Our keyhole surgery customers lose a trained assistant to holding the camera scope for hours. We want a robotic endoscope holder arm that hangs on the operating table and does this job under the surgeon's command.

1. Carry a rigid 10 mm laparoscope with camera head and cable pull, 1 kg in all.
2. Swing the scope about the incision by at least 50° fore and aft and 50° sideways at 15°/s, and move it in and out by at least 130 mm at 20 mm/s. No drive for scope roll is needed.
3. A power loss or control fault must not drag the scope sideways at the incision. The in-and-out drive's own push stays below 30 N.
4. Reach an incision 500 mm in from the rail's outer face. Powered height adjustment of at least 140 mm, starting no higher than 250 mm above the rail's top edge.
5. One nurse places the arm by hand; it then holds at any position, on a table tilted up to 35°, with a 50 N hand on the scope where it is gripped. It stays put without power, yet can be pushed clear.
6. Fit side rails of 25 × 10 and 28.6 × 9.5 mm, past rail spacers 16 mm high. Take up at most 260 mm of rail. Tighten by hand with 3 N m.
7. Weigh under 13 kg.
8. Run from our 24 V, 150 W medical supply, with a foot pedal. The stop button must work even if one contact fails, and stand a 100 N push.
9. Work under a sterile drape and be wiped with disinfectant. Whatever grips the scope comes off without tools for sterilising, and insulates the scope from the arm.
10. 100 a year. This is a premium product: safety comes before cost. We are a small precision machining shop, with no budget for moulds or dies and with hand assembly.

**Design reasoning**

**What the brief asks of the structure**

Seven kilograms of arm, head and payload hang about 0.45 m from the column: 7 × 9.81 × 0.45 = 31 N m. A 50 N hand over the incision, at 0.67 m, adds 34 N m and makes about 65. It is worse with the scope drawn back and leaning outward: the grip is then 0.67 + 0.265 × sin 66° = 0.91 m out. The hand adds 46 N m, the weight grows to about 34, and 80 N m tip the shoulder. On a tilted table part of this also turns the swivels.

**Decisions**

1. **The incision as a mechanical pivot.** Two powered hinges and a slide have axes that meet in one point, and that point is set on the incision.
   - A fully powered arm could compute the pivot. But a fault would move the port, and its shoulder motor would have to master over 60 N m instead of about 5.
   - A parallelogram also gives a fixed point. It needs several more pivots and long bars over the patient, and each pivot adds play.
   - The spherical linkage needs two hinges, 50° and 72° of arc apart. Their drives stand 185 and 187 mm from the incision.

2. **Hand-set arm with vertical axes.** Below the head come three swivels, at distances of 222, 231 and 217 mm, on a powered column. On a level table a released arm doesn't drop. A ball-jointed arm would drop with the full 31 N m.

3. **Swivels that hold at any angle.** A friction brake acting directly would need 70 / (2 × 0.35 × 0.03) = 3.3 kN on two faces of 30 mm radius, and a magnet to lift it, inside an 86 mm shoulder. A toothed lock would hold only in steps.
   - Each brake therefore acts through a flat 100:1 strain wave set. The shoulder holds 0.7 × 100 = 70 N m, elbow and post 0.5 × 100 = 50 N m.
   - At 35° of tilt, with the hand pushing sideways, the shoulder must hold about 46 + 34 × sin 35° = 65 N m. I estimate the elbow at 47.
   - The shoulder turns on a 30 × 55 × 10 crossed roller bearing: 8.36 kN × 42.1 mm / 2 = 176 N m against 80. Elbow and post each use two preloaded 6805 bearings.
   - Shafts are 7075 with a 13 mm bore for cables. A 5 mm pin in a groove stops each swivel.

4. **Height without a brake.** A Tr12 × 3 screw rises at 5.2° and locks itself with a bronze nut; a ball screw would need a brake. The motor gives 2π × 0.6 × 0.35 / 0.003 = 440 N. The lifted 8 kg and a 50 N hand ask 130 N.
   - The mast is stock 60 × 60 × 2.5 aluminium tube, at about 9 MPa through its screw holes.
   - Two guide blocks 72 mm apart each take 80 / 0.072 = 1.1 kN of their 4.6 kN. A sideways hand on a tilted table also twists them about their rail, with 65 / 2 = 33 N m each; this is to be tested.
   - A contact mat on the column stops the way down if a finger is under the sinking ring.
   - The motor's supply runs through a relay that only a button on the column's side closes, without the controller. Otherwise a fault could start the lift by itself. One hand holds this button, the other a key.

5. **Gripping a rail that has spacers.** A 16 mm spacer leaves 4.5 mm free at each edge of a 25 mm rail. The lips of hook and jaw take about 4 mm of its back. Ramps at 30° to the vertical pull the rail against the clamp bar.
   - A knob at 3 N m gives 3 / (0.2 × 0.008) = 1.9 kN per M8 spindle. Without friction the ramp turns this into 3.3 kN of pull.
   - The rail lies 0.11 m nearer to the load than the column's axis, which leaves 80 − 119 N × 0.11 = 67 N m. Over 25 mm of rail that asks 1.3 kN per jaw.
   - Hooks and jaws are 7075. A hook's plate of 8 mm would see about 370 MPa; its strength of 570 is only 1.5 times that, and over a patient 2.5 is needed. The plate is 11 mm thick: 1.9 × 27 + 3.3 × 27.5 = 142 N m on 661 mm³ make 215 MPa, a margin of 2.6. The jaw's 9 mm blade sees 3.3 × 13 + 1.9 × 32 = 104 N m on 455 mm³: 228 MPa, just 2.5 times below its strength. The arm's load comes on top, so the blade has to be made thicker.
   - Two M6 screws hold each hook down, against (1.9 × 42 + 3.3 × 22 − 1.9 × 10) / 15 = 8.9 kN of lift and 3.3 kN of pull. Together these make about 260 MPa in each screw; A2-70 stainless breaks at 700, 2.7 times that. M5 would reach only 1.9.

6. **The same drive at both head hinges.** A 0.1 N m frameless motor, a 100:1 strain wave set at 60% efficiency and a 20 × 36 × 8 crossed roller bearing give 6 N m. The reducer is rated at 5 N m, with an 11 N m peak. I estimate 4.5 to 4.6 N m from the payload.
   - With the scope drawn back, a hand at the grip adds 50 × 0.265 = 13.3 N m. With a worst payload of 5.6 N m that makes 18.9, against the brake's 0.2 × 100 = 20 N m.
   - 15°/s needs 250 rpm at the motor.

7. **In and out.** An 8 × 2 ball screw with 155 mm of travel is belt-driven by a motor beside it, which keeps the slide short. The 0.03 N m motor could push 75 N, so its board limits it to 25 N. 20 mm/s is 600 rpm. The motor has a brake, as a ball screw runs back.

8. **The sterile joint.** A milled polycarbonate holder slides down on to a T-shaped shoe, and a captive thumb screw locks it. Solid plastic separates the scope clamp's screws from the shoe. A 20 mm skirt on the holder hangs between the scope and the thumb screw's head, and ends level with the slide's housing. A pad spreads the scope screw's 1000 N over about 160 mm² of tube.

9. **Stop and release.** Each of the stop button's two contacts drives its own relay, and the relays are in series in the motor supply. The swivel brakes hang on the logic supply, so the arm can still be released with the stop pressed.

**How 100 a year sets the processes**

- Arms, links, column plates, clamp bar and slide: milled 6061, with all seats of a joint reached from few sides.
- Swivel housings and drive housings: turned 6061, bearing seats in one chucking where possible.
- Hubs, spindles and rotor shafts: turned 303 stainless.
- Column covers and arm lid: laser-cut 5052 sheet; the column covers are also bent.
- Other covers: PA12 printed from powder, walls of about 2 mm, painted. They need no moulds, and screw bosses and cable seats come in the same print.
- Bought: motors, reducers, brakes, encoders, bearings, guides, screws, switches and keypads.

**Cables**

- A 4.5 mm harness loops under the mast and runs through the hollow shoulder and elbow. Fixed sleeves keep cables off the fast-turning wave generators.
- A 6.5 mm cable goes on to a board in the post. From there a 3.6 mm lead serves the first hinge, and one loom serves the second hinge and the slide.
- Closed passages let finished plugs through.

**Assembly and service**

1. Screw rail, end stops, sensors and main board to the spine.
2. Build mast, shoulder swivel, lead screw and motor as one unit, and set it on the guide blocks.
3. Plug in the column's cables, close it and add the clamp.
4. Stack upper arm, elbow, forearm and their brakes; fit the boards.
5. Build the first hinge into its link, and join it to bracket and post; then add the post's brake and its board.
6. Draw in and plug the other cables, then close the covers.
7. Add the second hinge, the slide and the holder.

For service, encoder, brake and motor cap come off first; retaining compound holds the cap to the rear bearing, and this bond has to be broken. The stator then comes out after two set screws, which opens the way to the gear. The second hinge's cover parts through its grommets, so a finished loom is laid in.

**Check against the brief**

1. Payload 1 kg: to be tested. A camera-heavy load may ask 5.6 N m in the worst pose, above the rated 5: a larger reducer must go in, unless the maker's limit for average torque allows this.
2. Swing: met, about 56° fore and aft, and more than that sideways in the middle of this range. It is uneven: near upright, only about 14° of it lie to one side. The scope can't stand quite upright; it stays about 10° off. Travel: met, 155 mm. Speeds: to be tested.
3. Fixed pivot: met for a power loss and for faults of the head's drives; missed for a fault of the lift while its button is held, which would move the point up or down at 12 to 15 mm/s until the button is let go. With the button free, the lift has no supply. To close this gap, a switch at the shoe must cut the lift's supply, without the controller, while a holder is on. A 50 N hand may shift it about 2 mm through twist of the upper arm (estimate). Push: drive limited to 25 N, to be tested. The weight of scope and carriage can add 13 N at the tip.
4. Reach 568 mm, lift 160 mm, lowest incision 222 mm above the rail: met.
5. Holding: to be tested; margins are 70 against 65 N m at the shoulder, 50 against 47 at the elbow and 20 against 18.9 in the head. Along the scope, the slide motor's brake must hold (50 + 13) × 0.002 / (2π) = 0.02 N m; its torque is still to be specified. The elbow's two bearings, 22.5 mm apart, then carry about 55 / 0.0225 = 2.4 kN each, also to be tested. The same hand on the camera head of a drawn-back scope would slip the head's brakes. Pushing clear takes roughly 100 to 150 N, to be tested.
6. Both rails: met. Spacers: to be tested; on the 25 mm rail the lips pass them with only about 0.4 mm to spare, and only if the spacers sit at mid-height; how far off they sit is a question to the buyer. Rail length 226 mm: met. Clamping at 3 N m: to be tested, with the thicker jaw blades. The short lips don't carry a stretched arm alone, so the unit is hung on folded and held until both knobs are tight. Let go, it would fall, so placing by one nurse is missed: a catch must snap about 4 mm behind the rail's lower edge by itself, and hold even a stretched arm while both knobs are loose; its fit to both rails and its strength have to be worked out.
7. Mass: estimated at 10 to 11.5 kg, to be weighed.
8. Supply: the lift's 36 W, the two hinges' 53, the slide's 9 and the brakes' 34 make about 132 W at once, which leaves 18 W for the boards. Hinges at their current limit of 1.8 A may ask for 86 W, 165 in all, so the controller locks the lift while they run, which leaves 129; to be tested. Foot pedal: its socket is there, the pedal itself is still to be chosen. Two stop contacts, each with its relay: provided, to be tested with one contact failed. 100 N on the button: to be tested.
9. Holder off without tools: met. Insulation: to be tested, wet and with the highest coagulation voltage. The clamp is separated by solid plastic. Between the scope and the head of the holder's lock screw there would be only 4 mm of air, which fluid may bridge, and electrosurgery could then burn someone. The skirt makes the way round its end 2 + 11 = 13 mm long. Over the holder's top only 12 mm part the scope from the shoe, enough for 4 kV at the usual 3 mm per kilovolt; for a higher voltage the holder must cover the shoe's upper end. Life in steam and wiping: to be tested. The slide's slot is open, and the drape is off during wiping: a sealing band must be added over it. Drape: not shown; how it passes between shoe and holder, and seals there, has to be worked out.
10. No moulds or dies: met. Cost: not costed.

**An arm that can fall**

The catch and the thicker jaw blades asked for in point 6 are not in the model that follows, and hold up its release.

design.py (build123d, millimetres) builds the pieces and their assembly, and ends with product, the parts list, where each made piece names the folder of its shop programs. Its other words: bodies: what moves as one, the first standing still; joins: how the copies of a body hold; joints: a tree, each at 0 in the pose drawn; stops: copies that meet at the end of a range; couples: gears, screws, belts and cables; springs: their two ends; cables: drawn only; order: each copy with the way it comes from, and how far; show: about six seconds of the product at work; stands: false if it is held, hung or bolted down; mounted: what a wall, door or bench holds; yearly: how many are made in a year; spec: the ratings, loads, sizes and flows of such a product; drives: what moves each axis; tools: tool points with their payload; unit: two parts of one bought reducer or screw. Part 1 of 5:

FILE: design.py
"""Robotic endoscope holder for the side rail of an operating table.

Chain: rail clamp, lifting column, three braked swivels (shoulder, elbow, post), then a spherical
head whose two hinges R1 and R2 and whose insertion slide meet in the remote centre at the incision.
"""
import functools
import math
from contextlib import contextmanager
from typing import NamedTuple

from build123d import *


WALL = 2  # all printed covers
SEAM = 0.15  # half the gap between two half shells
BLEND = 3  # where two shapes of a cover run into each other
PRESS = 0.02  # a dowel's hole is this much tight in one piece, and as much wide in the other

# ---- Column and lift; the column's axis is the z axis
COLUMN_HALF, COLUMN_FRONT, COLUMN_BACK, COLUMN_TOP = 55, -55, 55, 499
FRONT_RADIUS, BACK_RADIUS = 4, 40
COLUMN_SEAM_Y, COLUMN_GAP = 3, 2
SEAL_STEM, SEAL_FOOT, DRAINS = 2.4, (8, 1.2), ((-30, -25), (30, -25), (0, 32))  # a rubber T fills each seam, and the bottom cap drains
SHEET, CAP, CAP_RIM = 1.5, 3, 9
COVER_SCREW, COVER_SCREW_Y, COVER_SCREW_IN = 2.5, (-16, 10), 8
CAP_SCREW_X, FRONT_SCREW = 42, (46, 247)
SPINE_Y, SEAT_Y = (COLUMN_FRONT + SHEET, -45.5), -46
SPINE_HALF = 33
MAST, MAST_WALL, MAST_Z = 60, 2.5, (192, 500)  # stock square tube
LIFT_STROKE, LIFT_LEAD = 160, 3
LIFT_RAIL_Z, LIFT_BLOCK_Z = (205, 485), (226, 298)
LIFT_RAIL_SCREWS = range(230, 480, 40)
THRUST_Z, MOTOR_PLATE_Z = (160, 178), (116, 124)
NUT_PLATE, LIFT_NUT_PCD, LIFT_MOTOR_PCD, HARNESS_XY = 12, 28, 28, (19, 19)
HARNESS_HOLE, HARNESS_BORE = 14, 12.4  # its bush passes the harness's plug, 11.1 across corners, and then the stop lead's beside the harness
LIFT_FLAG, LIFT_STOP_X = (24, 290), 14  # the limit switches' magnet, and the end stops
RING_D, RING_TOP, RING_EDGE = 94, 507, 3
CONTACT_MAT, MAT_LEAD = 2.5, (41.5, 0)  # a finger under the sinking ring presses on it
ROCKER_Y, ROCKER_Z = -16, 100
LIFT_KEY = (-16, 440)  # y and z of the button without which the lift has no supply
SOCKET_Z, SOCKET_HOLES = (40, 75), (16.2, 12.2)  # supply GX16 with 2 pins and pedal GX12 with 4, which cannot be mixed up
MAIN_BOARD, MAIN_BOARD_Z, MAIN_HOLES = (76, 92), 62, (54, 82)

# ---- Rail clamp; the mouth takes table rails 10 thick and 25 to 32 high (25 x 10 and 28.6 x 9.5)
DISC_D, DISC_Z, DISC_PCD, DISC_FACE = 80, 393, 54, -69
CLAMP_HALF, CLAMP_Y, CLAMP_Z = 113, (-119, -43), (245, 393)
BAR_Z, RAIL_FACE, RAIL_THICK, MOUTH_Z = (306, 340), -102, 10.3, (281, 329)
JAW_X, JAW_WIDE, HOOK_WIDE, SPINDLE_Y = 83, 45, 46, -80
LIP_FRONT, LIP_TIP, JAW_LEDGE, JAW_TRAVEL, JAW_PITCH = -116.5, 321, 279, 25, 1.25  # the lips stand 35 apart when open
RAIL_TOP, TOWER_TOP = LIP_TIP + 7, 347  # the root of the hooks, and the bar under them; each lip takes 4 of the rail's back, and passes spacers of 16
RAMP, ROOT_GAP, JAW_GAP = 30, 8.3, 12.3  # ramps in hook and jaw wedge both edges of the rail against the bar
JAW_BLADE, JAW_Z = (-99, -90), (257, 269)
JAW_PIN, JAW_PIN_Y = (5, 40), sum(JAW_BLADE) / 2  # it runs in the hook, and keeps the open jaw upright
HOOK_TOP = TOWER_TOP + 11
CLAMP_WAIST, HOOD_SCREWS = DISC_FACE + 3, ((-72.5, 335), (72.5, 335))


# ---- Swivels; z from the face of the shaft's flange
class Gear(NamedTuple):
    """A flat strain wave set, through which a small friction brake holds a swivel at any angle."""
    d: float  # the circular spline
    spline: float  # its thickness
    high: float  # from the flexspline's face to the spline's back
    cup: float  # over the flexspline's teeth
    pcd: float
    screws: int
    m: float
    boss: float  # the shaft's end, which the flexspline's boss sits over
    boss_pcd: float  # six screws and six dowels
    boss_m: float


class Swivel(NamedTuple):
    d: float  # the housing
    flange: float
    top: float  # the face on which the arm sits
    bore: float  # through the arm
    pcd: float
    screws: int
    stop: float  # the stop pin's radius
    gear: Gear
    brake: float


SIZE_17, SIZE_20 = Gear(60, 5, 12.5, 43.4, 54, 12, 3, 23, 18.5, 2.5), Gear(70, 6, 14, 51.4, 62, 8, 4, 28, 21.5, 3)
SMALL, LARGE = Swivel(58, 54, 39, 35, 50, 6, 23, SIZE_17, 56), Swivel(70, 64, 25, 47, 62, 8, 28, SIZE_20, 62)  # at elbow and post, and at the shoulder
FLANGE, FLANGE_PCD, SWIVEL_BORE, SWIVEL_PLATE, STOP_PIN = 7, 38, 13, 8, 5
SWIVEL_BEARINGS, SWIVEL_WAIST = (9.5, 32), (44, 14.5, 26.5)
RACE_D = 30  # the shoulder's crossed roller bearing: bore
RACE_OD = 55  # outer diameter
RACE_B = 10  # width
RACE_PITCH = 42.1  # rollers' circle
RACE_ROLLER = 3.8  # roller diameter, about
RACE_SEAM = 55  # diameter at which the split shows
RACE_PLAY = 0.02  # the swivels' bearings are preloaded and have none; their rings are drawn this far apart
SHAFT_END, CUP_BOSS, SPLINE_PILOT = 8.5, 2.5, 1.5  # the shaft's end over the housing, the flexspline's boss on it, and how far arm and lid reach over the spline
GEAR_LID, LID_RIM, SWIVEL_BRAKE, SLEEVE_FLANGE = 8, 1.3, 14, 2
INPUT_D, INPUT_BORE, INPUT_FLAT, INPUT_BEARINGS, HUB_Z = 20, 16, 9.3, (1, 5), (9, 18.5)  # the wave generator's hollow shaft; z from the spline's back
INPUT_FLOAT = 0.2  # between the upper bearing and the floor of the brake's recess, so that the brake seats on the lid
SWIVEL_RANGE, POST_RANGE = (-100, 100), (-60, 90)  # within the post's, no pose of the head reaches the forearm

# ---- Positioning arm, drawn stretched along -y
ELBOW_Y, POST_Y = -222, -453
SHOULDER_Z, ELBOW_Z, POST_Z = 515, 582, 602  # flange faces
SHOULDER_D, SHOULDER_SPAN = 86, (508, 618)
BEAM_HALF, BEAM_TOP, KNUCKLE_D = 24.5, 594, 74
TRAY_HALF, TRAY_CUP, SHOULDER_CUP = 21, 68, 80
UPPER_Z, UPPER_WALL, LID, LID_Y, LID_PITCH = (564, 589), 2.5, 2, (-191, -42), 20  # a closed box, as a bent elbow twists it
FOREARM_Z = (ELBOW_Z + SMALL.top, POST_Z + SMALL.top + SWIVEL_PLATE)
ARM_HALF, ARM_FRONT, ARM_TOP, ARM_FLOOR, NOSE_FLOOR = 39, -330, 675, 597, 561
PANEL_Y, PANEL_HALF, PANEL_CORNERS = (-260, -174), 30, (8, 16)
PANEL_TAIL = (17, -255)  # the keypad's leads leave it beside the harness
NECK_HALF, NECK_START, NECK_Z = 12, -355, (572, 649)
COLLAR_D, COLLAR_Z, POST_D, POST_FOOT = 76, (655, 700), 66, 615
CAP_D, CAP_TOP, KEYS_Z = 54, 763, 731
CHIN_FLOOR = 588
GUARD_D, GUARD_FLOOR, GUARD_TOP = 38, 627, 646
BEAM_SCREWS = ((-46, 576), (-160, 580))
ARM_SCREWS = ((-262, 642), (-278, 572))
NECK_SCREW, COLLAR_SCREW_Z, COLLAR_CABLE_Z = (-363, 627), 684, 690.5
ARM_BOARD, SERVO_BOARD, BOARD_HOLES, BOARDS_Y = (62, 50), (46, 50), (30, 40), -290
HEAD_BOARD_D, PILLAR, PILLAR_PCD, BOARD = 47, 35, 38, 1.6  # it stands on the post's brake
CABLE_D, LEAD_D = 6.5, 3.6

# ---- Spherical head; radii are measured from the remote centre
RCM = Vector(0, -670, 547)
R1_SLOPE = 35  # above the horizontal
LINK_1_ANGLE, LINK_2_ANGLE = 50, 72  # R1 to R2, and R2 to the scope
SCOPE_TILT, SCOPE_SWING, SLIDE_ROLL = 75, 17, 3
MOUNT_ANGLE = 42  # from the scope to the bolt that holds the slide
R1_FACE, R2_FACE, END_PLATE = 185, 187, 7  # output faces of the two drives
R1_RANGE, R2_RANGE = (-122, 8), (-15, 85)  # from stop to stop; R1 ends before the drive of R2 sinks under the remote centre
POD_HALF, POD_FRONT, POD_BACK, POD_SPAN, POD_WINDOW = 28, 27, -46, (100, 194.5), (152, 187)
POD_SCREWS = ((-20, 188.5), (-29, 145))  # the lower one passes behind the drive
LINK_HALF, LINK_RING_D, LINK_SEAT = 13, 53, (14, 28)  # the seat is measured down from a drive's output face
LINK_2_END, MOUNT_TOP, MOUNT_HALF, MOUNT_NOSE, MOUNT_Z = (130, 144), 157, 14, 17, (85, 160)
MOUNT_DISC_D, MOUNT_DISC = 25, 2  # between mount and link

# ---- Head drive, the same at R1 and R2; z from the output face toward the motor
DRIVE_D, DRIVE_SEAT_D = 47, 45
ROLLER_Z, FLEX_Z, SPLINE_Z, SPLINE = (4, 12), 14, 31.2, 5
STATOR_Z, MOTOR_CAP_Z, BRAKE_TOP, ENCODER_TOP = 44.8, (59.5, 64.5), 75.5, 81.5
SPLINE_PCD, FLEX_PCD, HUB_PCD, RING_PCD, BRAKE_PCD = 35, 12, 14, 39.6, 22
RATIO = 100
DRIVE_PIN, DRIVE_PIN_AT, FLEX_PIN, FLEX_PIN_PCD = 3, (20.2, 30), 2, 14.4  # the stop pin, its radius and angle, and the flexspline's dowels
HUB_PIN, HUB_PIN_PCD, HUB_PIN_IN = 3, 20, 2.5  # three dowels carry the torque from the hub into its plate

# ---- Insertion slide; x from the slide toward the scope, y across, z up the scope from the remote centre
SLIDE_HALF, SLIDE_FRONT, SLIDE_BACK, SLIDE_HUMP, SLIDE_Z = 21, -28, -66, -95, (60, 351)
HUMP_Z, SLOT_Z, SLOT_HALF = (229, 253), (79, 277), 5.5
CHEEK_NOTCH = (-60, 97, 149)  # its floor, and its two ends
BUTTON_AT, SLIDE_SCREWS = (-88, 338), ((-55, 71), (-55, 312))
BASE_X, BASE_HALF, BASE_Z = (-64, -59), 17, (66, 310)
SCREW_X, SLIDE_MOTOR_X, INSERTION, BALL_LEAD = -40, -78, 155, 2
SLIDE_RAIL_Z, SLIDE_BLOCK_Z, CARRIAGE_Z = (78, 278), 102, (84, 128)
FOOT_Z, HEAD_BLOCK_Z, PULLEY_Z = (66, 76), (298, 316), 320
HEAD_RELIEF = 0.3  # the head block seats on the base's end, and the step under it stands back so far
SHOE_X, SHOE_Z, SHOE_LEDGE, HOLDER_Z = (-27, -18), (80, 143), 87, 110
SCOPE_D, SCOPE_TIP = 10, -103

ADD, CUT, KEEP = Mode.ADD, Mode.SUBTRACT, Mode.INTERSECT
X, Y, Z = Vector(1, 0, 0), Vector(0, 1, 0), Vector(0, 0, 1)
SIDES = (-1, 1)


def sin(degrees):
    return math.sin(math.radians(degrees))


def cos(degrees):
    return math.cos(math.radians(degrees))


def third_axis(a, from_a, b, from_b):
    """The direction at the given angles from the directions a and b, on the right-hand side."""
    c = a.dot(b)
    middle = (a * (cos(from_a) - c * cos(from_b)) + b * (cos(from_b) - c * cos(from_a))) / (1 - c * c)
    return middle + a.cross(b).normalized() * math.sqrt(1 - middle.length**2)


def toward(a, b):
    """The direction square to a that points to b."""
    return (b - a * a.dot(b)).normalized()


R1_AXIS, POD_UP = Vector(0, cos(R1_SLOPE), sin(R1_SLOPE)), Vector(0, -sin(R1_SLOPE), cos(R1_SLOPE))
SCOPE_AXIS = R1_AXIS * cos(SCOPE_TILT) + (POD_UP * cos(SCOPE_SWING) + X * sin(SCOPE_SWING)) * sin(SCOPE_TILT)
R2_AXIS = third_axis(R1_AXIS, LINK_1_ANGLE, SCOPE_AXIS, LINK_2_ANGLE)
POD = Location(Plane(RCM, x_dir=-X, z_dir=R1_AXIS))  # y is the pod's front
SLIDE_PLANE = Plane(RCM, x_dir=-toward(SCOPE_AXIS, R1_AXIS).rotate(Axis((0, 0, 0), SCOPE_AXIS), SLIDE_ROLL), z_dir=SCOPE_AXIS)
SLIDE = Location(SLIDE_PLANE)
MOUNT_AXIS = SCOPE_AXIS * cos(MOUNT_ANGLE) - SLIDE_PLANE.x_dir * sin(MOUNT_ANGLE)
LINK_2_ARC = R2_AXIS.get_angle(MOUNT_AXIS)
LINK_1 = Location(Plane(RCM, x_dir=toward(R1_AXIS, R2_AXIS), z_dir=R1_AXIS))
LINK_2 = Location(Plane(RCM, x_dir=toward(R2_AXIS, MOUNT_AXIS), z_dir=R2_AXIS))
SHOULDER, ELBOW, POST = Pos(0, 0, SHOULDER_Z), Pos(0, ELBOW_Y, ELBOW_Z), Pos(0, POST_Y, POST_Z) * Rot(0, 0, 90)
R1_DRIVE = LINK_1 * Pos(0, 0, R1_FACE) * Rot(180, 0, 0)
R2_DRIVE = LINK_2 * Pos(0, 0, R2_FACE) * Rot(180, 0, 0)
MOUNT = SLIDE * Rot(0, -MOUNT_ANGLE, 0)


# ======================================================================== Features
def point(axis, a, b, h):
    """(a, b) are (y, z) for axis X, (x, z) for Y and (x, y) for Z; h lies along the axis."""
    return Vector(*{"X": (h, a, b), "Y": (a, h, b), "Z": (a, b, h)}[axis])


def outline(corners, axis="Z", h=0):
    """A face through corners (a, b) or (a, b, radius)."""
    spots, edges, ends = [point(axis, c[0], c[1], h) for c in corners], [], []
    for k, (corner, p) in enumerate(zip(corners, spots)):
        radius = corner[2] if len(corner) > 2 else 0
        u, v = (spots[k - 1] - p).normalized(), (spots[(k + 1) % len(spots)] - p).normalized()
        half = u.get_angle(v) / 2
        leg = radius * cos(half) / sin(half)
        ends.append((p + u * leg, p + (u + v).normalized() * (radius / sin(half) - radius) if radius else None, p + v * leg))
    for (a, middle, b), following in zip(ends, ends[1:] + ends[:1]):
        if middle is not None:
            edges.append(Edge.make_three_point_arc(a, middle, b))
        if (following[0] - b).length > 1e-6:
            edges.append(Edge.make_line(b, following[0]))
    return Face(Wire(edges))


def oblong(a0, a1, b0, b1, radius=0):
    return [(a0, b0, radius), (a1, b0, radius), (a1, b1, radius), (a0, b1, radius)]


def mirrored(right):
    """A symmetric outline from its right half."""
    return right + [(-c[0], *c[1:]) for c in reversed(right) if c[0]]


def circle(pcd, count, first=0):
    return [(pcd / 2 * cos(first + 360 * k / count), pcd / 2 * sin(first + 360 * k / count)) for k in range(count)]


def polar(radius, degrees, z=0):
    return Vector(radius * cos(degrees), radius * sin(degrees), z)


def grid(wide, long, a=0, b=0):
    return [(a + i * wide / 2, b + j * long / 2) for i in SIDES for j in SIDES]


def prism(corners, axis, h0, h1, mode=ADD, at=Location(), edge=0):
    """Extrudes an outline from h0 to h1; edge rounds the rims of both ends."""
    solid = Solid.extrude(outline(corners, axis, h0), point(axis, 0, 0, h1 - h0))
    if edge:
        rims = solid.faces().sort_by(getattr(Axis, axis))
        solid = solid.fillet(edge, rims[0].edges() + rims[-1].edges())
    add(at * solid, mode=mode)


def rod(d, axis, h0, h1, centre=(0, 0), mode=ADD, at=Location()):
    add(at * Solid.make_cylinder(d / 2, abs(h1 - h0), Plane(point(axis, *centre, min(h0, h1)), z_dir=point(axis, 0, 0, 1))), mode=mode)


def turned(section, mode=ADD, at=Location()):
    """Revolves a section of corners (diameter, z) or (diameter, z, radius) about z."""
    revolve(at * outline([(c[0] / 2, *c[1:]) for c in section], "Y"), axis=Axis.Z.located(at), mode=mode)


def half(side, axis="X"):
    """Keeps one half shell."""
    prism(oblong(-1000, 1000, -1000, 1000), axis, side * SEAM, side * 300, KEEP)


def lean(degrees):
    """Tips a link's second axis from z toward x."""
    return Rot(0, degrees, 0)


def leaned(degrees, across, radius, corner=0):
    """The (x, z) of a point beside such an axis."""
    return (across * cos(degrees) + radius * sin(degrees), radius * cos(degrees) - across * sin(degrees), corner)


def on_pod(up, radius, corner=0):
    """The (y, z) of a point in the pod's middle plane."""
    p = RCM + POD_UP * up + R1_AXIS * radius
    return (p.Y, p.Z, corner)


def on(axis, h, spots):
    return [point(axis, a, b, h) for a, b in spots]


def dumbbell(d, half_width, length, fillet_r):
    """The plan of a round end on the origin with a strip that runs from it along +x."""
    r = d / 2
    if r <= half_width:
        return Face(Wire([Edge.make_three_point_arc((0, r), (-r, 0), (0, -r)), *Wire.make_polygon([(0, -r), (length, -r), (length, r), (0, r)], close=False).edges()]))
    pivot = Vector(math.sqrt((r + fillet_r) ** 2 - (half_width + fillet_r) ** 2), half_width + fillet_r)
    touch, foot = pivot.normalized() * r, pivot - Y * fillet_r
    waist, flip = pivot + ((touch + foot) / 2 - pivot).normalized() * fillet_r, lambda p: Vector(p.X, -p.Y)
    return Face(Wire([Edge.make_three_point_arc(touch, (-r, 0), flip(touch)), Edge.make_three_point_arc(touch, waist, foot), Edge.make_three_point_arc(flip(touch), flip(waist), flip(foot)),
                      *Wire.make_polygon([foot, (length, half_width), (length, -half_width), flip(foot)], close=False).edges()]))


def raised(face, z0, z1, mode=ADD):
    extrude(Pos(0, 0, z0) * face, amount=z1 - z0, dir=Z, mode=mode)


PITCH = {2: 0.4, 2.5: 0.45, 3: 0.5, 4: 0.7, 5: 0.8, 6: 1, 8: 1.25}
CLEARANCE = {2: 2.4, 2.5: 2.9, 3: 3.4, 4: 4.5, 5: 5.5, 6: 6.6, 8: 9}
COUNTERBORE = {2: 4.2, 2.5: 5, 3: 6, 4: 7.5, 5: 9.5, 6: 11}
DRILL_POINT = 0.182  # the height of a 140 degree point over its diameter
LEAD_IN = 0.4


class Bore(NamedTuple):
    at: Vector
    way: Vector  # into the metal
    d: float
    depth: float  # at the full diameter
    through: bool = True
    tap: float = 0
    thread: float = 0  # the thread's length
    sink: float = 0  # the countersink's diameter
    seat: tuple = ()  # the counterbore's diameter and depth
    ream: bool = False
    bored: bool = False


def tapped(m, spots, way, length, through=False):
    return [Bore(p, way, round(m - PITCH[m], 2), length + (0 if through else 3 * PITCH[m]), through, m, length) for p in spots]


def passing(m, spots, way, length, sink=False, seat=0):
    return [Bore(p, way, CLEARANCE[m], length, sink=2.24 * m * sink, seat=(COUNTERBORE[m], seat) if seat else ()) for p in spots]


def drilled(d, spots, way, length, through=True, ream=False):
    return [Bore(p, way, d, length, through, ream=ream) for p in spots]


def bored(d, at, way, depth):
    """A seat for a bearing, a nut or a drive, with a lead-in."""
    return [Bore(at, way, d, depth, sink=d + 2 * LEAD_IN, bored=True)]


def drill(*groups):
    """Cuts holes; threads are drawn plain, at the major diameter."""
    for h in (h for group in groups for h in group):
        section = [(h.tap, 0), (h.tap, h.thread)] if h.tap else [(h.d, 0)]
        if h.sink:
            section = [(h.sink, 0), (h.d, (h.sink - h.d) / 2)]
        if h.seat:
            section = [(h.seat[0], 0), h.seat, (h.tap or h.d, h.seat[1]), *section[1:]]
        if not (h.tap and h.through):
            section += [(h.d, h.thread)] * bool(h.tap) + [(h.d, h.depth)]
        turned([(0, 0), *section, (0, h.depth + (0 if h.through else DRILL_POINT * h.d))], CUT, Location(Plane(h.at, z_dir=h.way)))


# ======================================================================== Skin: each body's outside, or with an inset its room
def column_outline(inset=0):
    w, front, back = COLUMN_HALF - inset, COLUMN_FRONT + inset, COLUMN_BACK - inset
    return mirrored([(w, front, max(FRONT_RADIUS - inset, 2)), (w, back, BACK_RADIUS - inset)])


@functools.cache
def clamp_skin(i=0):
    (front, back), (low, top) = CLAMP_Y, CLAMP_Z
    waist = CLAMP_WAIST
    side = [(front + i, low + i, 4), (-60 - i / 2, low + i, 10), (back - i, 262 + i / 2, 8), (back - i, 303 - i, 3), (waist - i, 303 - i, 3), (waist - i, 356 + i, 3),
            (back - i, 356 + i, 3), (back - i, top - i, 5), (-107 + i / 2, top - i, 12), (front + i, 375 - i / 3, 6)]
    with BuildPart() as skin:
        prism(side, "X", i - CLAMP_HALF, CLAMP_HALF - i, edge=2.5 - i)
        prism(oblong(-COLUMN_HALF - 2 - i, COLUMN_HALF + 2 + i, DISC_FACE - 4 - i, 0, 1 + i), "Z", low - 1, top + 1, CUT)
    return skin.part


@functools.cache
def shoulder_skin(i=0):
    low, top = SHOULDER_SPAN
    d, knuckle = SHOULDER_D - 2 * i, KNUCKLE_D - 2 * i
    with BuildPart() as skin:
        turned([(0, low - i), (d, low - i), (d, top - 6 - i, 5 - i), (d - 30, top - i, 20), (0, top - i)])
        with BuildPart() as beam:
            prism([(0, 550 + i), (ELBOW_Y + 32, 561.5 + i), (ELBOW_Y, 561.5 + i), (ELBOW_Y, BEAM_TOP - 0.5 - i), (0, BEAM_TOP - 0.5 - i)], "X", i - BEAM_HALF, BEAM_HALF - i, edge=4 - i)
        fillet([e for e in skin.edges(Select.NEW) if (e @ 0.5).Y < -BEAM_HALF], BLEND + i)
        turned([(0, 561 + i * 0.9), (knuckle, 561 + i * 0.9, 3 - i), (knuckle, BEAM_TOP - i, 2.5 - i), (0, BEAM_TOP - i)], at=Pos(0, ELBOW_Y, 0))
    return skin.part


@functools.cache
def arm_skin(i=0):
    side = [(-153 - i, ARM_FLOOR + i, 10 - i), (-143 - i, 622, 40 - i), (-168 - i * 0.7, ARM_TOP - i, 12 - i), (ARM_FRONT + i, ARM_TOP - i, 24 - i),
            (ARM_FRONT + i, NOSE_FLOOR + i, 16 - i), (-261 - i, NOSE_FLOOR + i, 14 - i), (-251 - i, ARM_FLOOR + i, 7 + i)]
    with BuildPart() as skin:
        prism(side, "X", i - ARM_HALF, ARM_HALF - i, edge=6 - i)
        rod(KNUCKLE_D + 2 + 2 * i, "Z", 540, ARM_FLOOR - 0.5 + i, (0, ELBOW_Y), CUT)
    return skin.part


@functools.cache
def post_skin(i=0):
    low, top = COLLAR_Z
    collar, post = COLLAR_D - 2 * i, POST_D - 2 * i
    neck = [(NECK_START - i, NECK_Z[1] + 6 - i, 4 - i / 4), (NECK_START - i, 580 + i * 0.6, 12 - i), (-385, 565 + i, 30 - i), (POST_Y + 10, 574 + i), (POST_Y + 10, NECK_Z[1] + 6 - i)]
    with BuildPart() as skin:
        prism(neck, "X", i - NECK_HALF, NECK_HALF - i, edge=3 - i)
        raised(round_end(POST_Y, 1, post, NECK_HALF - i, 40, 2 * BLEND + i), POST_FOOT + 1 + i, low)
        prism(oblong(-20, 20, POST_Y, POST_Y + POST_D / 2 + 1 + i), "Z", 540, POST_FOOT + i, CUT)
        turned([(0, POST_FOOT - i), (post, POST_FOOT - i), (post, low - 2 + i), (collar, low + 1 + i, 2), (collar, top - i, 2.5 - i), (0, top - i)], at=Pos(0, POST_Y, 0))
    return skin.part


@functools.cache
def pod_skin(i=0):
    w, (end, top) = POD_HALF - i, POD_SPAN
    post = POST_D - 2 * i
    with BuildPart() as skin:
        with BuildPart(mode=Mode.PRIVATE) as can:
            prism(mirrored([(w, POD_BACK + i, 11 - i), (w, POD_FRONT - i, 21 - i)]), "Z", end - 5, top + 30)
            sides = can.faces().sort_by(Axis.Z)[1:-1]
            prism([(40, end + i), (-12, end + i, 40 - i), (POD_BACK - 4, end + 8 + i), (POD_BACK - 4, top + 30), (40, top + 30)], "X", -40, 40, KEEP)
            fillet([e for e in can.edges() if e.bounding_box().max.Z < end + 15 and any(f.distance_to(e @ 0.5) < 0.01 for f in sides)], 8 - i)
        add(POD * can.part)
        prism(oblong(-6 - i, 40, top - i, 260, 3), "X", -40, 40, CUT, POD)  # the step behind the hood
        prism(mirrored([(w, POD_BACK + i, 11 - i), (w, -6 - i, 2.5 - i)]), "Z", top, 245, at=POD)
        turned([(0, CHIN_FLOOR + i), (post, CHIN_FLOOR + i, 10 - i), (post, POST_FOOT + 5), (0, POST_FOOT + 5)], at=Pos(0, POST_Y, 0))
        prism([(POST_Y, CHIN_FLOOR + 0.5 + i), (-488 + i / 2, CHIN_FLOOR + 0.5 + i, 8), (-512 + i, 612), (-500, 628), (POST_Y, 628)], "X", i - 23.5, 23.5 - i, edge=4 - i)
        prism([(-480, CHIN_FLOOR + 1 + i), (-534, CHIN_FLOOR + 1 + i), (-510, 612), (-480, 612)], "X", i - 7, 7 - i)  # keel for the motor cable
        prism(oblong(POST_Y - 8, 0, POST_FOOT - 0.5, 800), "X", -50, 50, CUT)
    return skin.part


@functools.cache
def slide_skin(i=0):
    low, top = SLIDE_Z
    side = [(SLIDE_FRONT - i, low + i, 4), (SLIDE_FRONT - i, top - i, 4), (SLIDE_HUMP + i, top - i, 9 - i), (SLIDE_HUMP + i, HUMP_Z[1] + i / 2, 5),
            (SLIDE_BACK + i, HUMP_Z[0] + i / 2, 5), (SLIDE_BACK + i, low + i, 4)]
    with BuildPart() as skin:
        prism(side, "Y", i - SLIDE_HALF, SLIDE_HALF - i, edge=3 - i)
        rod(24 - 2 * i, "Y", i - SLIDE_HALF - 1.5, -1, BUTTON_AT)  # the lobe of the release button
        split(bisect_by=Plane((SLIDE_FRONT, SLIDE_HALF, top + 1), z_dir=(-0.19, 0.68, 0.71)).offset(-i), keep=Keep.BOTTOM)
    return skin.part


# ======================================================================== Covers, printed in nylon and painted
def facing(at, way, x_dir=X):
    return Location(Plane(at, x_dir=x_dir, z_dir=way))


ARM_GROMMET = facing((0, -321, ARM_TOP - 2), (0, -sin(22), cos(22)))
COLLAR_GROMMET = facing((0, POST_Y - COLLAR_D / 2 - 8, COLLAR_CABLE_Z), -Y)
SLIDE_GROMMET = facing((-82, 0, 239), (-0.64, 0, -0.77), Y)
REAR_GROMMET = facing((0, POST_Y + COLLAR_D / 2 + 1, COLLAR_CABLE_Z), Y)
PLUG_RADIUS, PLUG_ANGLE, PLUG_Z = 16.9, 45, 71.5
ELBOW_GROMMETS = [Rot(0, 0, a) * facing((26, 0, PLUG_Z), X, Y) for a in (0, 90)]
ELBOW_COVER_ANGLES, ELBOW_COVER_SCREW, LUG_SEAT = (155, 335), 2, 2
ELBOW_COVER_SCREWS, LUG_SCREW = circle(34, 2, ELBOW_COVER_ANGLES[0]), (POST_Y - COLLAR_D / 2 - 3.5, 677)
TRAY_SCREWS, FASCIA_HOLE_Z, SLEEVE_SCREW = ((-63, -74), (63, -74)), 334, (0, -343)
TRAY_END_SCREW, BAR_END = (-90, 314), JAW_X + JAW_WIDE / 2 + 3.5
KEEL_Z, KEEL_GRIP = CHIN_FLOOR + 5.5, (-514, -506)


def grommet_seat(place, depth):
    """A square boss that the two halves close round a strain relief."""
    prism(oblong(-8.5, 8.5, -8.5, 8.5, 4.5), "Z", -depth, 0, at=place)
    for size, z0, z1 in ((12.2, -1.5, 6), (9.7, -5, 0), (12.6, -depth - 3, -4)):
        prism(oblong(-size / 2, size / 2, -size / 2, size / 2, 3), "Z", z0, z1, CUT, place)


def screw_boss(axis, spot, foot, seat, skin, at=Location(), d=8, hole=3.4, head=6):
    """A boss from the skin in to the metal at foot, with a well down to the screw head's seat."""
    with BuildPart() as boss:
        rod(d, axis, foot, math.copysign(60, seat), spot, at=at)
        add(skin, mode=KEEP)
    add(boss.part)
    rod(hole, axis, foot * 0.98, seat, spot, CUT, at)
    rod(head, axis, seat, math.copysign(60, seat), spot, CUT, at)


def joining_boss(side, spot, skin, at=Location()):
    """A thread-forming screw from the left half into the right one."""
    with BuildPart() as boss:
        rod(7.6, "X", 0, side * 60, spot, at=at)
        add(skin, mode=KEEP)
    add(boss.part)
    if side < 0:
        rod(3.2, "X", 0, -3, spot, CUT, at)
        rod(5.8, "X", -3, -60, spot, CUT, at)
    else:
        rod(2.3, "X", 0, 9, spot, CUT, at)


def clamp_shell():
    with BuildPart() as shell:
        add(clamp_skin())
        add(clamp_skin(WALL), mode=CUT)
        prism(oblong(-125, RAIL_FACE + 0.5, *MOUTH_Z, 1), "X", -120, 120, CUT)  # the mouth
        prism(oblong(-62, 62, BAR_Z[0] - 18, BAR_Z[1] + 3), "Y", DISC_FACE - 7, DISC_FACE + 0.3, CUT)  # the bar reaches the disc here
    return shell.part


def make_clamp_hood():
    with BuildPart() as hood:
        add(clamp_shell())
        prism(oblong(-120, 120, -130, 0), "Z", MOUTH_Z[1], 400, KEEP)
        rod(3, "Y", -125, RAIL_FACE, (0, FASCIA_HOLE_Z), CUT)
        for side in SIDES:
            rod(13.6, "Z", 380, 400, (side * JAW_X, SPINDLE_Y), CUT)
        for spot in HOOD_SCREWS:
            rod(8, "Y", DISC_FACE, CLAMP_WAIST, spot)
            rod(3.4, "Y", DISC_FACE, CLAMP_WAIST, spot, CUT)
    return hood.part


def make_clamp_tray():
    floor = CLAMP_Z[0] + 1
    with BuildPart() as tray:
        add(clamp_shell())
        prism(oblong(-120, 120, -130, 0), "Z", 200, MOUTH_Z[1] - 2 * SEAM, KEEP)
        prism(oblong(-COLUMN_HALF, COLUMN_HALF, floor + 4, MOUTH_Z[1] + 20, 3), "Y", DISC_FACE - 7, DISC_FACE, CUT)  # it is open toward the column
        for spot in TRAY_SCREWS:
            rod(9.6, "Z", floor, BAR_Z[0], spot)
            rod(3.4, "Z", floor, BAR_Z[0], spot, CUT)
            rod(6.6, "Z", floor - 2, BAR_Z[0] - 3, spot, CUT)
        for side in SIDES:
            rod(7, "X", side * BAR_END, side * (CLAMP_HALF - 1), TRAY_END_SCREW)
            drill(passing(2.5, on("X", side * CLAMP_HALF, [TRAY_END_SCREW]), X * -side, CLAMP_HALF - BAR_END, sink=True))
    return tray.part


def shoulder_shell(side):
    with BuildPart() as shell:
        add(shoulder_skin())
        add(shoulder_skin(WALL), mode=CUT)
        rod(SMALL.d + 3, "Z", BEAM_TOP - 5, BEAM_TOP + 1, (0, ELBOW_Y), CUT)
        prism(oblong(-14.1, 14.1, -14.1, 14.1, 8), "Z", SHOULDER_SPAN[1] - 8, SHOULDER_SPAN[1] + 1, CUT)  # holds the guard's square neck
        half(side)
        for spot in BEAM_SCREWS:
            screw_boss("X", spot, side * TRAY_HALF, side * (TRAY_HALF + 1.5), shoulder_skin(0.5))
    return shell.part


def make_shoulder_shell_left():
    return shoulder_shell(-1)


def make_shoulder_shell_right():
    return shoulder_shell(1)


def make_stop_guard():
    top = SHOULDER_SPAN[1]
    with BuildPart() as guard:
        turned([(0, top - WALL - 1.7), (33, top - WALL - 1.7), (33, top - WALL - 0.1), (0, top - WALL - 0.1)])
        prism(oblong(-14, 14, -14, 14, 8), "Z", top - WALL - 0.1, top)
        turned([(0, top), (GUARD_D + 2 * BLEND, top), (GUARD_D + 2 * BLEND, top + 0.8), (GUARD_D, top + 0.8, BLEND - 0.3), (GUARD_D, GUARD_TOP, 0.9), (GUARD_D - 4, GUARD_TOP, 0.9), (GUARD_D - 4, GUARD_FLOOR), (0, GUARD_FLOOR)])
        prism(oblong(-9, 9, GUARD_FLOOR + 1, GUARD_TOP + 9, 4), "Y", -25, 25, CUT)
        rod(16.2, "Z", 600, GUARD_FLOOR, mode=CUT)  # 16 mm panel hole
        rod(23, "Z", 600, GUARD_FLOOR - 3, mode=CUT)
    return guard.part


def panel_outline(play=0):
    return mirrored([(PANEL_HALF + play, y + way * play, radius + play) for y, way, radius in zip(PANEL_Y, SIDES, PANEL_CORNERS)])


def arm_shell(side):
    with BuildPart() as shell:
        add(arm_skin())
        prism(oblong(-11.5, 11.5, -11, 11, 6), "Z", -10, -1.5, at=ARM_GROMMET)  # the pad round the strain relief
        add(arm_skin(WALL), mode=CUT)
        rod(SMALL.d + 3, "Z", ARM_FLOOR - 3, ARM_FLOOR + 5, (0, ELBOW_Y), CUT)
        prism(oblong(-8.3, 8.3, FOREARM_Z[0] - 1.3, FOREARM_Z[1] + 0.3), "Y", ARM_FRONT - 1, ARM_FRONT + 4, CUT)
        prism(panel_outline(0.5), "Z", ARM_TOP - 0.5, ARM_TOP + 1, CUT)
        prism(oblong(-7, 7, -3, 3), "Z", ARM_TOP - 5, ARM_TOP, CUT, Pos(PANEL_TAIL))  # the keypad's plug, 11.9 x 5, passes here
        grommet_seat(ARM_GROMMET, 6)
        half(side)
        screw_boss("X", ARM_SCREWS[0], side * TRAY_HALF, side * (TRAY_HALF + 2), arm_skin(0.5))
        joining_boss(side, ARM_SCREWS[1], arm_skin(0.5))
    return shell.part


def make_arm_shell_left():
    return arm_shell(-1)


def make_arm_shell_right():
    return arm_shell(1)


def make_neck_sleeve():
    y0, y1, under = NECK_START + 0.3, ARM_FRONT - 0.3, FOREARM_Z[0] - 1
    with BuildPart() as sleeve:
        prism(oblong(-10.2, 10.2, NECK_Z[0], NECK_Z[1] + 2, 2), "Y", y0, y1)
        prism(oblong(-8.1, 8.1, under, 660), "Y", y0, y1, CUT)
        prism(oblong(-8.1, 8.1, NECK_Z[0] + 2, under - 3), "Y", y0 + 2, y1, CUT)
        rod(3.4, "Z", under - 4, under, SLEEVE_SCREW, CUT)
        rod(6.4, "Z", NECK_Z[0], NECK_Z[0] + 3, SLEEVE_SCREW, CUT)
    return sleeve.part


def post_shell(side):
    with BuildPart() as shell:
        add(post_skin())
        add(post_skin(WALL), mode=CUT)
        rod(lid_d(SMALL) + 0.6, "Z", FOREARM_Z[1] - SWIVEL_PLATE - 2, COLLAR_Z[0] + 2, (0, POST_Y), CUT)  # room for the seat of the post's gear
        rod(CAP_D + 13, "Z", COLLAR_Z[1] - 4, COLLAR_Z[1] + 1, (0, POST_Y), CUT)
        prism(oblong(-8.3, 8.3, FOREARM_Z[0] - 1.3, FOREARM_Z[1] + 0.3), "Y", NECK_START - 4, NECK_START + 1, CUT)
        prism(oblong(LUG_SCREW[0] - 4, LUG_SCREW[0] + 5, LUG_SCREW[1] - 3.5, LUG_SCREW[1] + 3.5, 2.5), "X", -6, 6)
        grommet_seat(COLLAR_GROMMET, 9.9)
        grommet_seat(REAR_GROMMET, 5.8)
        half(side)
        prism(oblong(LUG_SCREW[0] - 2.5, LUG_SCREW[0] + 2.5, LUG_SCREW[1] - 2.5, LUG_SCREW[1] + 2.5), "X", 0, side)  # the halves touch here
        rod(2.4 if side < 0 else 1.7, "X", 0, side * 6, LUG_SCREW, CUT)
        if side < 0:
            rod(4.5, "X", -LUG_SEAT, -20, LUG_SCREW, CUT)
        screw_boss("X", NECK_SCREW, side * 8, side * 10, post_skin(0.5))
        rod(2.4, "X", side * 30, side * 40, (POST_Y, COLLAR_SCREW_Z), CUT)
        rod(4.6, "X", side * (COLLAR_D / 2 - 0.8), side * 40, (POST_Y, COLLAR_SCREW_Z), CUT)
    return shell.part


def make_post_shell_left():
    return post_shell(-1)


def make_post_shell_right():
    return post_shell(1)


def make_post_cap():
    top, skirt, inside, here = COLLAR_Z[1], COLLAR_D - 2 * WALL, CAP_D - 2 * WALL, Pos(0, POST_Y, 0)
    face = POST_Y - CAP_D / 2 - 1.5
    with BuildPart() as cap:
        turned([(0, CAP_TOP), (CAP_D, CAP_TOP, 4), (CAP_D, top, 3), (CAP_D + 12, top), (CAP_D + 12, top - 2.3), (skirt, top - 2.3, 0.5), (skirt, 679), (0, 679)], at=here)
        prism(oblong(-10.5, 10.5, KEYS_Z - 27, KEYS_Z + 27, 7), "Y", face, POST_Y - 20)
        turned([(0, CAP_TOP - WALL), (inside, CAP_TOP - WALL, 2), (inside, top - 4), (skirt - 12, top - 8), (skirt - 12, 678), (0, 678)], CUT, here)
        prism(oblong(-9, 9, KEYS_Z - 25, KEYS_Z + 25, 6), "Y", face - 1, face + 0.5, CUT)
        prism(oblong(-3, 3, KEYS_Z - 7.5, KEYS_Z + 7.5), "Y", face, POST_Y - 20, CUT)  # the keypad's plug, 13.9 x 4.5, passes here
        prism(oblong(-12, 12, 670, top - 3.5), "Y", POST_Y - 40, POST_Y + 40, CUT)  # it comes down over the arm cable and the head cable
        prism(oblong(-20, 20, 670, top), "Y", POST_Y + CAP_D / 2 + 6, POST_Y + 40, CUT)
        rod(1.7, "X", -40, 40, (POST_Y, COLLAR_SCREW_Z), CUT)
    return cap.part


def pod_shell(side):
    (low, high), horn = POD_WINDOW, LUG_SCREW[1] - 4
    edge = -18 if side < 0 else -38  # link 1 swings further back on the right
    with BuildPart() as shell:
        add(pod_skin())
        for z0, z1 in ((low - 2.5, low), (high, high + 3)):  # beads round the window
            prism(mirrored([(POD_HALF + 1, -18), (POD_HALF + 1, POD_FRONT + 1, 24)]), "Z", z0, z1, at=POD)
        add(pod_skin(WALL), mode=CUT)
        prism(oblong(edge, 50, low, high, 2), "X", -40, 40, CUT, POD)
        prism(oblong(-6, 6, CHIN_FLOOR + 2, KEEL_Z + 4), "Y", *KEEL_GRIP)  # the halves grip the lead of R1 here
        rod(LEAD_D, "Y", *KEEL_GRIP, (0, KEEL_Z), CUT)
        turned([(0, POST_FOOT - 0.6), (POST_D + 1.6, POST_FOOT - 0.6), (POST_D + 1.6, COLLAR_Z[0] - 3.5), (COLLAR_D + 1.6, COLLAR_Z[0] - 0.5),
                (COLLAR_D + 1.6, horn), (COLLAR_D + 19, horn), (COLLAR_D + 19, 760), (0, 760)], CUT, Pos(0, POST_Y, 0))
        half(side)
        screw_boss("X", POD_SCREWS[0], -side * BRACKET_HALF, -side * (BRACKET_HALF + 2), pod_skin(0.5), POD, d=7.6)
        joining_boss(side, on_pod(*POD_SCREWS[1])[:2], pod_skin(0.5))
    return shell.part


def make_pod_shell_left():
    return pod_shell(-1)


def make_pod_shell_right():
    return pod_shell(1)


def elbow_shell():
    start, room, end = LINK_SEAT[1] + 0.3, DRIVE_D + 0.4, ENCODER_TOP + 3
    with BuildPart() as hollow:
        turned([(0, start), (room, start), (room, PLUG_Z + 3.2, 6), (31, end - 1.8, 3), (0, end - 1.8)])
        for angle, spot in zip(ELBOW_COVER_ANGLES, ELBOW_COVER_SCREWS):  # the screws' bosses, webbed to the wall
            rod(6.4, "Z", MOTOR_CAP_Z[1], end, spot, CUT)
            prism(oblong(Vector(spot).length, 30, -2.5, 2.5), "Z", MOTOR_CAP_Z[1] + 2.5, end, CUT, Rot(0, 0, angle))
    with BuildPart() as cover:
        turned([(0, start), (room + 3.6, start), (room + 3.6, PLUG_Z + 4, 8), (32, end, 5), (0, end)])
        for place in ELBOW_GROMMETS:
            rod(13, "Z", -6, 0, at=place)
        add(hollow.part, mode=CUT)
        for place in ELBOW_GROMMETS:
            rod(9, "Z", -8, 1, mode=CUT, at=place)
            rod(11, "Z", -8, -2.5, mode=CUT, at=place)
        for spot in ELBOW_COVER_SCREWS:
            rod(CLEARANCE[ELBOW_COVER_SCREW], "Z", MOTOR_CAP_Z[1], end, spot, CUT)
            rod(4.8, "Z", MOTOR_CAP_Z[1] + 4, end + 1, spot, CUT)
    return cover.part


def make_elbow_cover():
    """It parts from its sleeve through both grommets, so that the finished loom is laid in."""
    with BuildPart() as cover:
        add(elbow_shell())
        turned(oblong(DRIVE_D, 60, 0, PLUG_Z + SEAM), CUT)
    return cover.part


def make_elbow_sleeve():
    with BuildPart() as sleeve:
        add(elbow_shell())
        turned(oblong(DRIVE_D + 0.45, 60, 0, PLUG_Z), KEEP)
    return sleeve.part


def slide_shell(side):
    w, top, (notch, low, high) = SLIDE_HALF, SLIDE_Z[1], CHEEK_NOTCH
    facet = [(-79, top + 2), (SLIDE_FRONT + 2, top + 2), (SLIDE_FRONT + 2, 299)]
    with BuildPart() as shell:
        add(slide_skin())
        prism([(-67, 84, 2), (-61, 83, 2), (-44, 102, 3), (-44, 144, 3), (-62, 161, 1), (-67, 158, 1)], "Y", side * (w - 3), side * (w + 1.8))  # the mount's cheek
        add(slide_skin(WALL), mode=CUT)
        prism(oblong(BASE_X[0] - 1, notch + WALL, low - 5, high + 5), "Y", side * (BASE_HALF + 0.2), side * (w - 1))  # a lip closes its notch against the base
        prism([(notch - 10, low - 4), (notch, low, 1.5), (notch, high, 1.5), (notch - 10, high + 4)], "Y", -30, 30, CUT)
        if side < 0:  # the sunk corner facet
            prism([(-76, top - 1), (SLIDE_FRONT - 1, top - 1), (SLIDE_FRONT - 1, 301)], "Y", -w + 1.5, -w + 3)
            prism(facet, "Y", -w - 1, -w + 1, CUT)
            rod(12.2, "Y", -30, -10, BUTTON_AT, CUT)  # 12 mm panel hole
        prism(oblong(-68, -42, -12, 6, 2), "Z", top - 0.4, top + 1, CUT)  # label field
        prism(oblong(-SLOT_HALF, SLOT_HALF, *SLOT_Z, 2), "X", SLIDE_FRONT - 3, SLIDE_FRONT + 1, CUT)
        prism(oblong(-MOUNT_HALF - 0.3, MOUNT_HALF + 0.3, MOUNT_Z[0] - 0.3, MOUNT_Z[1] + 0.3), "X", SLIDE_BACK - 3, SLIDE_BACK + 3, CUT)
        grommet_seat(SLIDE_GROMMET, 4.6)
        half(side, "Y")
        for spot in SLIDE_SCREWS:
            screw_boss("Y", spot, side * BASE_HALF, side * (BASE_HALF + 2), slide_skin(1.2))
    return shell.part


def make_slide_shell_left():
    return slide_shell(-1)


def make_slide_shell_right():
    return slide_shell(1)


def make_knob():
    """Three lobes that flare up from a round foot; z = 0 is the foot."""
    def lobes(tip, waist, z, r):
        return outline([c for k in range(3) for c in ((tip * cos(120 * k - 12), tip * sin(120 * k - 12), r), (tip * cos(120 * k + 12), tip * sin(120 * k + 12), r),
                                                      (waist * cos(120 * k + 60), waist * sin(120 * k + 60), waist))], "Z", z)
    with BuildPart() as knob:
        turned([(0, 0), (27, 0), (27, 4, 2), (22, 8), (22, 13), (0, 13)])
        loft([lobes(12, 7, 7, 1.5), lobes(25, 10, 18, 3), lobes(25.5, 10, 23, 3)], ruled=True)
        turned([(0, 17), (12, 17), (56, 23.5), (0, 23.5)], CUT)
        prism(oblong(-4.1, 4.1, -4.1, 4.1), "Z", 0, 11, CUT)
        drill(passing(4, [Z * 17], -Z, 7))
    return knob.part


LOCK_SCREW, LOCK_THREAD, FOOT_HALF, SHOE_LEAD = (-14, 0), 4.5, 8, 1.5
CLAMP_BACK, CLAMP_SPAN, CLAMP_SCREWS = -10, (HOLDER_Z - 12, HOLDER_Z + 12), [(y, HOLDER_Z) for y in (-7, 7)]
CLAMP_SEAT, WELL_D, WELL_PLUG = CLAMP_BACK - 3, 7.5, 2
SHOE_HALF, WING_HALF, WING, WING_RADIUS, SHOE_PLAY, HOLDER_TOP = 11, 14, 4, 6, 0.2, 126
SKIRT = 2  # its thickness


def make_holder():
    """The clear, sterile adapter: it slides down the shoe, and its load seats it on the shoe's ledge."""
    (back, face), low = SHOE_X, SHOE_Z[0]
    with BuildPart() as holder:
        prism(oblong(-17.5, 17.5, low, HOLDER_TOP, 2), "X", back + 0.5, CLAMP_BACK + 4)
        prism(oblong(-17.5, 17.5, SLIDE_Z[0], low + 5, 2), "X", CLAMP_BACK + 4 - SKIRT, CLAMP_BACK + 4)  # the skirt between the scope and the lock screw's head
        for half_width, start in ((SHOE_HALF, back), (WING_HALF, face - WING - SHOE_PLAY)):  # the T-slot
            prism(oblong(-half_width - SHOE_PLAY, half_width + SHOE_PLAY, *SHOE_Z), "X", start, face + 0.1, CUT)
        prism(oblong(-SHOE_HALF - SHOE_PLAY, SHOE_HALF + SHOE_PLAY, low - 5, SHOE_LEDGE, 3.1), "X", face, CLAMP_BACK + SHOE_PLAY, CUT)  # room for the ledge
        prism(oblong(-20, 20, CLAMP_SPAN[0] - 0.02, CLAMP_SPAN[1] + 0.02), "X", CLAMP_BACK, 0, CUT)  # this groove squares the clamp to the slide
        drill(tapped(4, on("Z", SHOE_LEDGE, [LOCK_SCREW]), Z, LOCK_THREAD + 1.5),
              [h._replace(seat=(WELL_D, CLAMP_SEAT - face - 0.1)) for h in passing(3, on("X", face + 0.1, CLAMP_SCREWS), X, CLAMP_BACK - face - 0.1)])
    return holder.part


def make_well_plug():
    """Bonded in over a screw of the clamp: solid polycarbonate then parts all metal on the scope from the shoe"""
    with BuildPart() as plug:
        rod(WELL_D - 0.1, "Z", 0, WELL_PLUG)
    return plug.part


# ======================================================================== Rail clamp
DISC_SCREWS = [(x, DISC_Z + z) for x, z in circle(DISC_PCD, 8)]
BAR_SCREWS, BAR_PINS, BAR_WEB, BAR_WELL = ((-22, 326), (22, 326), (0, 303)), ((-9, 320), (9, 320)), -81, 6.3
SPINDLES = [(side * JAW_X, SPINDLE_Y) for side in SIDES]
HOOK_SCREWS = [(side * 17, SPINDLE_Y - 5) for side in SIDES]
SPRING_SEAT, KNOB_Z = 333, CLAMP_Z[1] + 0.5


def make_clamp_disc():
    r, thick = DISC_D / 2, COLUMN_FRONT - DISC_FACE
    with BuildPart() as disc:
        rod(DISC_D, "Y", DISC_FACE, COLUMN_FRONT, (0, DISC_Z))
        prism([(-r, DISC_Z), (-r + 9, 318, 14), (0, 286, 16), (r - 9, 318, 14), (r, DISC_Z)], "Y", DISC_FACE, COLUMN_FRONT)  # its tongue
        rod(38, "Y", DISC_FACE + 4, COLUMN_FRONT, (0, DISC_Z), CUT)
        prism(oblong(-24, 24, 336, 357, 6), "Y", DISC_FACE + 4, COLUMN_FRONT, CUT)
        drill(passing(4, on("Y", DISC_FACE, DISC_SCREWS), Y, thick, seat=4), tapped(6, on("Y", DISC_FACE, BAR_SCREWS), Y, thick, True),
              drilled(5 - PRESS, on("Y", DISC_FACE, BAR_PINS), Y, thick, ream=True))
    return disc.part

def make_clamp_bar():
    (low, top), end, tower = BAR_Z, BAR_END, JAW_X - HOOK_WIDE / 2
    with BuildPart() as bar:
        prism(mirrored([(0, low - 21, 13), (15, low, 6), (end, low, 1), (end, TOWER_TOP, 1), (tower, TOWER_TOP, 1), (tower, top, 5.5)]), "Y", RAIL_FACE, DISC_FACE)
        for side in SIDES:
            prism(oblong(side * 7, side * 56, low + 9, top - 3, 5.5), "Y", RAIL_FACE, BAR_WEB, CUT)
            prism(oblong(side * JAW_X - JAW_WIDE / 2 + 3.9, side * JAW_X + JAW_WIDE / 2 - 3.9, JAW_BLADE[0] - 0.05, JAW_BLADE[1] + 0.05, 4.2), "Z", low, TOWER_TOP, CUT)
            prism(oblong(side * (JAW_X + 9), side * 120, low - 10, top - 10, 5.5), "Y", JAW_BLADE[1] + 6, DISC_FACE, CUT)
            rod(13.5, "Z", low, SPRING_SEAT, (side * JAW_X, SPINDLE_Y), CUT)
            rod(14, "Z", TOWER_TOP - 3, TOWER_TOP, (side * JAW_X, SPINDLE_Y), CUT)  # room for the spindle's clip
        drill(passing(6, on("Y", BAR_WEB, BAR_SCREWS[:2]), Y, DISC_FACE - BAR_WEB), passing(6, on("Y", RAIL_FACE, BAR_SCREWS[2:]), Y, DISC_FACE - RAIL_FACE, seat=BAR_WELL),
              drilled(5 + PRESS, on("Y", DISC_FACE, BAR_PINS), -Y, 7, False, True),
              passing(8, on("Z", TOWER_TOP - 3, SPINDLES), -Z, TOWER_TOP - 3 - SPRING_SEAT), tapped(3, on("Z", low, TRAY_SCREWS), Z, 6), tapped(3, on("Y", DISC_FACE, HOOD_SCREWS), -Y, 6.5),
              tapped(6, on("Z", TOWER_TOP, [(x + dx, y) for x, _ in SPINDLES for dx, y in HOOK_SCREWS]), -Z, 12),
              *[tapped(2.5, on("X", side * end, [TRAY_END_SCREW]), X * -side, 4.8) for side in SIDES])
    return bar.part


def ramp_rise(gap):
    """How far from its root a ramp stands so far off the bar."""
    return (gap - ROOT_GAP) * cos(RAMP) / sin(RAMP)


def make_hook():
    """Hangs on the table rail's upper edge; x = 0 is its spindle."""
    lip = RAIL_FACE - RAIL_THICK
    with BuildPart() as hook:
        prism([(DISC_FACE - 1, HOOK_TOP), (LIP_FRONT, HOOK_TOP, 5), (LIP_FRONT, LIP_TIP, 1), (lip, LIP_TIP, 1), (lip, RAIL_TOP - ramp_rise(RAIL_THICK)), (RAIL_FACE - ROOT_GAP, RAIL_TOP),
               (RAIL_FACE, RAIL_TOP), (RAIL_FACE, TOWER_TOP), (DISC_FACE - 1, TOWER_TOP)], "X", -HOOK_WIDE / 2, HOOK_WIDE / 2)
        drill(passing(6, on("Z", HOOK_TOP, HOOK_SCREWS), -Z, HOOK_TOP - TOWER_TOP),
              *[drilled(d + 0.05, on("Z", HOOK_TOP, [(0, y)]), -Z, HOOK_TOP - TOWER_TOP, ream=True) for d, y in ((8, SPINDLE_Y), (JAW_PIN[0], JAW_PIN_Y))])
    return hook.part


def make_jaw():
    """Its ramp catches the table rail's lower edge up to 2 off the bar, and draws it home; its blade runs in the bar."""
    (low, top), tip, heel = JAW_Z, JAW_LEDGE + ramp_rise(JAW_GAP), JAW_BLADE[0] - 10.5
    with BuildPart() as jaw:
        prism(mirrored([(JAW_WIDE / 2, LIP_FRONT, 1), (JAW_WIDE / 2, -88, 4), (8, -71, 5)]), "Z", low, tip)
        prism([(RAIL_FACE - JAW_GAP, tip), (RAIL_FACE - ROOT_GAP, JAW_LEDGE), (heel, JAW_LEDGE), (heel, top), (0, top), (0, tip)], "X", -30, 30, CUT)
        prism(oblong(-JAW_WIDE / 2 + 4, JAW_WIDE / 2 - 4, *JAW_BLADE, 4.2), "Z", top, TOWER_TOP - JAW_TRAVEL)
        drill(tapped(8, on("Z", top, [(0, SPINDLE_Y)]), -Z, top - low, True), drilled(JAW_PIN[0] - PRESS, on("Z", TOWER_TOP - JAW_TRAVEL, [(0, JAW_PIN_Y)]), -Z, 8, False, True))
    return jaw.part


SPINDLE_TIP, SPINDLE_THREAD, CLIP_Z = JAW_Z[0], 310, TOWER_TOP - 0.85
SPINDLE = [(0, SPINDLE_TIP), (6.8, SPINDLE_TIP), (8, SPINDLE_TIP + 0.6), (8, CLIP_Z), (6, CLIP_Z), (6, CLIP_Z + 0.75), (8, CLIP_Z + 0.75), (8, HOOK_TOP + 1), (13, HOOK_TOP + 1), (13, KNOB_Z + 11), (0, KNOB_Z + 11)]


def make_spindle():
    with BuildPart() as spindle:
        turned(SPINDLE)
        with BuildPart(mode=CUT):  # the square for the knob
            rod(20, "Z", KNOB_Z, KNOB_Z + 11)
            prism(oblong(-4, 4, -4, 4, 0.5), "Z", KNOB_Z, KNOB_Z + 11, CUT)
        drill(tapped(4, [Z * (KNOB_Z + 11)], -Z, 8), tapped(4, [Z * SPINDLE_TIP], Z, 8.5))
    return spindle.part


def make_jaw_spring():
    with BuildPart() as spring:
        turned(oblong(10, 12, 0, SPRING_SEAT - JAW_Z[1]))
    return spring.part


# ======================================================================== Column and lift
COVER_Z = (CAP, COLUMN_TOP - CAP)
COVER_SCREW_Z, WAIST_SCREW_Z = (COVER_SCREW_IN, COLUMN_TOP - COVER_SCREW_IN), THRUST_Z[0] + 5
ROCKER_CUT = (22, 28.5)
FRONT_SCREWS = [(side * FRONT_SCREW[0], FRONT_SCREW[1]) for side in SIDES]
FRONT_HOLES = [(*spot, CLEARANCE[m]) for m, spots in ((4, DISC_SCREWS), (3, FRONT_SCREWS)) for spot in spots]
THRUST_SCREWS = [(side * 19, sum(THRUST_Z) / 2) for side in SIDES]
PLATE_SCREWS = [(side * 17, sum(MOTOR_PLATE_Z) / 2) for side in SIDES]
MAIN_POSTS = grid(*MAIN_HOLES, 0, MAIN_BOARD_Z)
CAP_SCREWS = [(side * CAP_SCREW_X, sum(SPINE_Y) / 2) for side in SIDES]
LIFT_BLOCK, LIFT_BLOCK_HOLES = 42, (25, 20)
LIFT_STOPS = [(side * LIFT_STOP_X, z) for z in (LIFT_BLOCK_Z[0] - LIFT_BLOCK / 2 - 5, LIFT_BLOCK_Z[1] + LIFT_BLOCK / 2 + LIFT_STROKE + 5) for side in SIDES]  # the heads of M6 screws
LIFT_LIMITS = [(LIFT_FLAG[0], LIFT_FLAG[1] + rise - 6) for rise in (0, LIFT_STROKE)]
BLOCK_SCREWS = [spot for z in LIFT_BLOCK_Z for spot in grid(*LIFT_BLOCK_HOLES, 0, z)]
PLUG_HALF = MAST / 2 - MAST_WALL - 0.1
MAST_SCREWS = {"foot": [(Vector(side * MAST / 2, y, MAST_Z[0] + NUT_PLATE / 2), X * -side) for side in SIDES for y in (-8, 8)],
               "head": [(way * (MAST / 2) + way.cross(Z) * across + Z * (MAST_Z[1] - 14), -way) for way in (X, Y, -X, -Y) for across in (-14, 14)]}
KEEPER_SCREWS = circle(26.8, 2)
WIPER_HALF = MAST / 2 - 0.4  # its lip presses on the mast
